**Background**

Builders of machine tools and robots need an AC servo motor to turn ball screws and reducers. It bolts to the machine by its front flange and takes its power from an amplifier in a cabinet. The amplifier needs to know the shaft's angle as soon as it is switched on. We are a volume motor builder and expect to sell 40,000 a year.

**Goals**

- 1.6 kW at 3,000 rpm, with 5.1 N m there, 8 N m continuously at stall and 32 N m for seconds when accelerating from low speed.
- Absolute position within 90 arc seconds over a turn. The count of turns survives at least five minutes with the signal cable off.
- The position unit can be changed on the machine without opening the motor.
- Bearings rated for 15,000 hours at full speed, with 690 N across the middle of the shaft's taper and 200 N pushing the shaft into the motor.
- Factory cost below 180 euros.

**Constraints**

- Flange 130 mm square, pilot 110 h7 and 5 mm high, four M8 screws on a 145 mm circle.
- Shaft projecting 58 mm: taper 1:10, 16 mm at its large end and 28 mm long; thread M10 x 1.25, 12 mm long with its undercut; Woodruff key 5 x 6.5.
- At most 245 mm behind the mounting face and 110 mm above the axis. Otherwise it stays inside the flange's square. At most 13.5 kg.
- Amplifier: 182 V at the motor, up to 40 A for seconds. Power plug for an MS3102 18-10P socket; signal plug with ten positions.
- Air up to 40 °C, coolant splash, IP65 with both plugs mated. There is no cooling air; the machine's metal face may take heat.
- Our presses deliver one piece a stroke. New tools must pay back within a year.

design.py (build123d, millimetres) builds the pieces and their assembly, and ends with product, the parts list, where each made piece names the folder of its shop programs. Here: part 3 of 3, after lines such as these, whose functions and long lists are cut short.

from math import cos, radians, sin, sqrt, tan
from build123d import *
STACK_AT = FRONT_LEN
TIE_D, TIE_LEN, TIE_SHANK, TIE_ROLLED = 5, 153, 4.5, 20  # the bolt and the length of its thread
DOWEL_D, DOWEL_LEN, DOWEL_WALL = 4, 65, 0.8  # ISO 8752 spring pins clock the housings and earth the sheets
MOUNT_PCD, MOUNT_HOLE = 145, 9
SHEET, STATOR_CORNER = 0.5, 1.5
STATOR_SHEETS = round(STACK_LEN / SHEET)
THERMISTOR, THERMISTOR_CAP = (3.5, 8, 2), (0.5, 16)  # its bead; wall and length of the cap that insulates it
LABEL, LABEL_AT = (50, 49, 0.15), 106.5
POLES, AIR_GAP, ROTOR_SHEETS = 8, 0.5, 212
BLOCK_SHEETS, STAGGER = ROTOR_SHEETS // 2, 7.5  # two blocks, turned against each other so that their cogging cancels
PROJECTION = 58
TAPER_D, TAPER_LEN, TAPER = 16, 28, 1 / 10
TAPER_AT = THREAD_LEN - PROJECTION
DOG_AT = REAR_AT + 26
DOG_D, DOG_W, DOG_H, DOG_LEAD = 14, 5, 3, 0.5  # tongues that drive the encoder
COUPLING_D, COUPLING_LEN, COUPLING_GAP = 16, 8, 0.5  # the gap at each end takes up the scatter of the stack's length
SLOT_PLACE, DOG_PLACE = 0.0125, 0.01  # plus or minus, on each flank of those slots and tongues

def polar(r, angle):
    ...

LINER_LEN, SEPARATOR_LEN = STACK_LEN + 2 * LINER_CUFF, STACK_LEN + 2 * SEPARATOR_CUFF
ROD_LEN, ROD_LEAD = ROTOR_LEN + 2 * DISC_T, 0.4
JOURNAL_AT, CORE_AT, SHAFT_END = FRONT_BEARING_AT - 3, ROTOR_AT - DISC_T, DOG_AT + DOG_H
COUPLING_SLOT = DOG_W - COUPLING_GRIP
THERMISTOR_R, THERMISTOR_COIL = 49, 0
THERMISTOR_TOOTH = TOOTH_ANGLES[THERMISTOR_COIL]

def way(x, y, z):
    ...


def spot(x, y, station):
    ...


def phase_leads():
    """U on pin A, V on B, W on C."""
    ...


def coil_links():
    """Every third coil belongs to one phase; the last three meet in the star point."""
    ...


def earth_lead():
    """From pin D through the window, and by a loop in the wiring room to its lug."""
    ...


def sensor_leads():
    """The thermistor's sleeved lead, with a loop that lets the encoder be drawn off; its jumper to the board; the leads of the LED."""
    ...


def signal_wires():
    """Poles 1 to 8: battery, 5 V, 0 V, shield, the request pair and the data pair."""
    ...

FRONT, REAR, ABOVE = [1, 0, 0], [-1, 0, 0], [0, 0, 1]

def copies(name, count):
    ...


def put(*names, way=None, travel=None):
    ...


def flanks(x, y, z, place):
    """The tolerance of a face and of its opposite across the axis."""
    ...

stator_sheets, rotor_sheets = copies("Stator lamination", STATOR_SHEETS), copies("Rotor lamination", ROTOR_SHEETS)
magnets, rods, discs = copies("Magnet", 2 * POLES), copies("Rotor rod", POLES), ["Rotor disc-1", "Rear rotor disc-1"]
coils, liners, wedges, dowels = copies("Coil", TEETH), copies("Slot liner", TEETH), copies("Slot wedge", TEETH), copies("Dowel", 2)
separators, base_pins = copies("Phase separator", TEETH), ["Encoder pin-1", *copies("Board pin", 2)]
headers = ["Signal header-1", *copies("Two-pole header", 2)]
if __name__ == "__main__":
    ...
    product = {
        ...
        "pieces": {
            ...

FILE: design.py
            "Two-pole plug": {"bought": "JST GH connector, 2 poles, 50 V 1 A", "material": "PA6", "finish": "white plastic", "grams": 0.1},
            "Cap screw": {"bought": "ISO4762 M2.5x8", "finish": "blackened steel"},
            "Signal socket": {"bought": "JN2 flanged signal socket, 10 positions, 200 V 3 A, IP67", "material": "PBT-GF30", "finish": "black plastic",
                              "grams": 7},
            "Signal socket gasket": {"bought": "flange gasket for JN2 sockets, 0.5 mm", "material": "rubber NBR", "finish": "black rubber",
                                     "grams": 0.4},
            "Signal socket screw": {"bought": "TAPPING 2.2x6.5", "finish": "blackened steel"},
        },
        "tolerances": {
            "Coupling": {"features": [*flanks(COUPLING_SLOT / 2, 0, (DOG_H - COUPLING_LEN) / 2, SLOT_PLACE),
                                      *flanks(0, COUPLING_SLOT / 2, (COUPLING_LEN - DOG_H) / 2, SLOT_PLACE)]},
            "Shaft": {"features": flanks(0, DOG_W / 2, DOG_AT + DOG_H / 2, DOG_PLACE)},
            "Encoder spindle": {"features": flanks(0, DOG_W / 2, -DOG_H / 2, DOG_PLACE)},
        },
        "bodies": {
            "frame": ["Front housing-1"],
            # The encoder's spindle is a shaft of its own, which the coupling drives one to one and lets float
            "rotor": ["Shaft-1", *rotor_sheets, *magnets, *discs, *rods, "Front bearing inner ring-1", "Rear bearing inner ring-1", "Circlip-1",
                      "Woodruff key-1", "Spring washer-1", "Shaft nut-1", "Coupling-1", "Encoder spindle-1",
                      *copies("Encoder bearing inner ring", 2), "Disc hub-1", "Code disc-1", "Counter magnet-1"],
        },
        # Liquid sealant closes both faces of the stack, and thread locker holds every machine screw but the earth screw; neither is listed
        # Nut and spring washer stand loose, as the motor is delivered; they are tightened against the driven hub.
        "joins": [
            *[[a, b, "glue"] for sheets in (stator_sheets, rotor_sheets) for a, b in zip(sheets, sheets[1:])],  # self-bonding varnish
            *[[sheet, "Shaft-1", "glue"] for sheet in rotor_sheets],  # also fills the play at the tongue, so reversals meet no backlash
            *[[c, i, "tie"] for c in coils for i in copies("End insulator", 2)],
            ["End insulator-1", stator_sheets[0], "glue"], ["End insulator-2", stator_sheets[-1], "glue"],
            *[[a, c, "glue"] for a, c in zip(liners, coils)],
            *[[w, a, "glue"] for w, a in zip(wedges, liners)],
            *[[s, c, "glue"] for s, c in zip(separators, coils)],
            ["Thermistor-1", "Thermistor cap-1", "glue"], ["Thermistor cap-1", coils[THERMISTOR_COIL], "glue"],
            ["Rating label-1", stator_sheets[round((LABEL_AT - STACK_AT) / SHEET)], "glue"],
            *[[d, stator_sheets[STATOR_SHEETS // 4 * (1 + 2 * k)], "press"] for k, d in enumerate(dowels)],
            *[[m, rotor_sheets[BLOCK_SHEETS // 2 + BLOCK_SHEETS * (k // POLES)], "glue"] for k, m in enumerate(magnets)],
            [dowels[0], "Front housing-1", "press"], [dowels[1], "Rear housing-1", "press"],
            *[[p, "Encoder base-1", "press"] for p in base_pins],
            ["Shaft seal-1", "Front housing-1", "press"],
            *[[c, "Shaft-1", "press"] for c in (*discs, "Front bearing inner ring-1", "Rear bearing inner ring-1", "Woodruff key-1")],
            ["Circlip-1", "Shaft-1", "snap"],
            *[[r, d, "press"] for r in rods for d in discs],
            *[[c, "Encoder spindle-1", "press"] for c in copies("Encoder bearing inner ring", 2)],
            *[[c, "Encoder base-1", "glue"] for c in (*copies("Encoder bearing outer ring", 2), "Encoder LED-1", "Thermistor socket-1")],
            ["Disc hub-1", "Encoder spindle-1", "glue"], ["Code disc-1", "Disc hub-1", "glue"], ["Counter magnet-1", "Encoder spindle-1", "glue"],
            *[[h, "Encoder board-1", "solder"] for h in headers],
            ["Dust cap-1", "Signal socket-1", "press"],
        ],
        "joints": [{"name": "shaft", "type": "hinge", "on": "frame", "moves": "rotor", "at": spot(0, 0, 0), "axis": [1, 0, 0]}],
        # With the magnets at 100 C, 8.4 A gives 8.3 N m, 5.4 A gives 5.1 N m at 3,000 rpm on 180 V, and 39 A gives 32.8 N m up to 1,250 rpm.
        # Cold magnets give a sixth more, and the amplifier leads the current further to stay within its voltage.
        "drives": [{"joint": "shaft", "by": [coils[0], magnets[0]], "rated": 8, "peak": 32, "speed": 18000, "brake": False}],
        # The payload is the 690 N that a belt or gear may put across the taper
        "tools": [{"on": "Shaft-1", "at": spot(0, 0, TAPER_AT + TAPER_LEN / 2), "payload_kg": 70}],
        # Rails, all from the amplifier in its cabinet, which holds their fuses and the contactor that the stop button opens:
        #   U, V, W: 182 V, 5.4 A rated, 8.4 A at stall, 39 A for seconds; power socket pins A, B, C, sleeved leads of 1.5 mm2 to the first coil
        #     of each phase, links through its other three coils to the star point. The links are laced to the end turns; they and the leads lie
        #     outside the rear housing's sleeve, shut off from the rotor.
        #   Earth: pin D, lead of 1.5 mm2 to the lug on the rear housing; spring pins and tie bolts carry it to the sheets and the front housing.
        #   5 V, 0.3 A and 6 V battery, 0.3 mA: signal socket, eight wires to J1 of the encoder board, with the data pair, the request pair
        #     and the shield. A capacitor on the board keeps the turn count for ten minutes without either.
        #   Thermistor: input J2 of the board, through the plug in the encoder's base. LED: output J3 of the board. There is no brake and no fan.
        "cables": [*phase_leads(), *coil_links(), earth_lead(), *sensor_leads(), *signal_wires()],
        "order": [
            put("Front housing-1"),
            put("Bearing shim-1", way=REAR, travel=30),
            put("Front bearing outer ring-1", "Front bearing inner ring-1", way=REAR, travel=30),
            put("Bearing keeper-1", way=REAR, travel=15),
            put(*copies("Keeper screw", 4), way=REAR, travel=20),
            {"group": "stator", "steps": [
                # They are bonded on a mandrel in the bore, and the stack is gauged to its length.
                put(stator_sheets[0]),
                *[put(sheet, way=REAR, travel=5) for sheet in stator_sheets[1:]],
                put(dowels[0], way=FRONT, travel=DOWEL_LEN),
                put(dowels[1], way=REAR, travel=DOWEL_LEN),
                put(*liners, way=REAR, travel=LINER_LEN + 5),
                put("End insulator-1", way=FRONT, travel=10),
                put("End insulator-2", way=REAR, travel=10),
                {"put": coils, "in_place": "wound"},
                put(*wedges, way=REAR, travel=LINER_LEN + 15),
                put(*separators, way=REAR, travel=SEPARATOR_LEN + 5),
                {"group": "sensor", "steps": [
                    put("Thermistor cap-1"),
                    put("Thermistor-1", way=way(*polar(1, THERMISTOR_TOOTH + 90), 0), travel=THERMISTOR_CAP[1]),
                ]},
                put("@sensor", way=REAR, travel=10),
            ]},
            put("@stator", way=REAR, travel=20),
            {"group": "rotor", "steps": [
                put("Shaft-1"),
                # The core is built on a keyed mandrel and gauged to its length; its rods clock both discs to the sheets.
                {"group": "core", "steps": [
                    put(discs[0]),
                    put(*rods, way=REAR, travel=10),
                    *[put(sheet, way=REAR, travel=ROD_LEN) for sheet in rotor_sheets[:BLOCK_SHEETS]],
                    put(*magnets[:POLES], way=REAR, travel=ROD_LEN),
                    *[put(sheet, way=REAR, travel=ROD_LEN) for sheet in rotor_sheets[BLOCK_SHEETS:]],
                    put(*magnets[POLES:], way=REAR, travel=ROD_LEN),
                    put(discs[1], way=REAR, travel=10),
                ]},
                put("@core", way=REAR, travel=SHAFT_END - CORE_AT + 5),
                # The rotor is magnetised and balanced here
                put("Rear bearing outer ring-1", "Rear bearing inner ring-1", way=REAR, travel=25),
            ]},
            # A sleeve through the seal's bore backs the inner ring while the shaft is pressed in.
            put("@rotor", way=REAR, travel=SHAFT_END + PROJECTION),
            put("Circlip-1", way=FRONT, travel=PROJECTION + 10),
            put("Shaft seal-1", way=FRONT, travel=PROJECTION + 10),
            {"group": "rear end", "steps": [put("Rear housing-1"), put("Wave washer-1", way=FRONT, travel=35)]},
            put("@rear end", way=REAR, travel=40),
            put(*copies("Tie bolt", 4), way=REAR, travel=TIE_LEN + 20),
            put("Toothed washer-1", way=REAR, travel=15),
            put("Earth lug-1", way=REAR, travel=15),
            put("Earth washer-1", way=REAR, travel=15),
            put("Earth screw-1", way=REAR, travel=20),
            put("Power socket gasket-1", way=ABOVE, travel=10),
            # The leads are drawn up through the pedestal and soldered to the cups before the socket goes down
            put("Power socket-1", *copies("Power pin", 4), way=ABOVE, travel=20),
            put(*copies("Power socket screw", 4), way=ABOVE, travel=35),
            put("Cover gasket-1", way=REAR, travel=10),
            put("End cover-1", way=REAR, travel=15),
            put("Coupling-1", way=REAR, travel=30),

            {"group": "encoder", "steps": [
                put("Encoder base-1"),
                put(*base_pins, way=REAR, travel=25),
                {"group": "spindle", "steps": [
                    put("Encoder spindle-1"),
                    put("Encoder bearing outer ring-1", "Encoder bearing inner ring-1", way=REAR, travel=25),
                    put("Bearing spacer-1", way=REAR, travel=20),
                    put("Preload spring-1", way=REAR, travel=20),
                    put("Encoder bearing outer ring-2", "Encoder bearing inner ring-2", way=REAR, travel=15),
                ]},
                put("@spindle", way=FRONT, travel=25),
                put("Thermistor socket-1", way=FRONT, travel=20),
                put("Encoder LED-1", way=REAR, travel=20),
                put("Disc hub-1", way=REAR, travel=10),
                # Once the hub has set, the spindle turns in its bearings under a camera. The disc is turned until its zero lies on the
                # tongue, and shifted until its centring ring runs true within 0.003 (43 seconds of arc); then its adhesive is cured by light.
                put("Code disc-1", way=REAR, travel=10),
                put("Counter magnet-1", way=REAR, travel=10),
                {"group": "board", "steps": [put("Encoder board-1"), put(*headers, way=REAR, travel=5)]},
                put("@board", way=REAR, travel=10),
                put(*copies("Board screw", 4), way=REAR, travel=15),
                put("Signal plug-1", *copies("Two-pole plug", 2), way=REAR, travel=10),
                put("Cap gasket-1", way=REAR, travel=30),
                # The signal plug hangs on the socket's wires, and goes onto the board just before the cap is closed
                {"group": "cap", "steps": [
                    put("Encoder cap-1"),
                    put("Signal socket gasket-1", way=ABOVE, travel=10),
                    put("Signal socket-1", way=ABOVE, travel=20),
                    put(*copies("Signal socket screw", 4), way=ABOVE, travel=20),
                ]},
                put("@cap", way=REAR, travel=30),
                put(*copies("Cap screw", 4), way=REAR, travel=40),
                put("Encoder O-ring-1", way=FRONT, travel=20),
                put("Thermistor plug-1", way=FRONT, travel=15),
            ]},
            # The spindle's tongue is set to the coupling's slot beforehand, and their lead-ins take up 7 degrees. The base must lie
            # on its posts under a hand's push before a screw goes in: a miss leaves it 2 proud.
            put("@encoder", way=REAR, travel=30),
            put(*copies("Screw seal", 4), way=REAR, travel=50),
            put(*copies("Encoder screw", 4), way=REAR, travel=50),
            put(*copies("Cover screw", 4), way=REAR, travel=20),  # last, once the cover has centred itself on the O-ring
            # Phasing: the test stand turns the shaft, and stores in the encoder its angle to the back EMF and the turn counter's zero.
            put("Woodruff key-1", way=[0, 1, 0], travel=15),
            put("Spring washer-1", way=FRONT, travel=15),
            put("Shaft nut-1", way=FRONT, travel=12),
            put("Dust cap-1", way=ABOVE, travel=12),
            put("Rating label-1", way=ABOVE, travel=10),
        ],
        "show": [
            {"move": {"shaft": 90}, "seconds": 1},
            {"move": {"shaft": -90}, "seconds": 1},
            {"move": {"shaft": 1080}, "seconds": 2.5, "steady": True},
            {"move": {"shaft": 720}, "seconds": 1.5},
        ],
        "stands": False,
        "mounted": ["Front housing-1"],
        "spec": {
            "grams": 12000, "size": [277.5, 130, 163.5], "volts": 182, "watts": 1600, "ip": 65,
            "mates": [["Front housing-1", f"PCD {MOUNT_PCD}"]],
            "loads": [{"on": "Shaft-1", "newtons": 690, "way": [0, 0, -1], "at": spot(0, 0, TAPER_AT + TAPER_LEN / 2)},
                      {"on": "Shaft-1", "newtons": 200, "way": REAR, "at": spot(0, 0, TAPER_AT)},
                      {"joint": "shaft", "newton_metres": 32}],
        },
    }
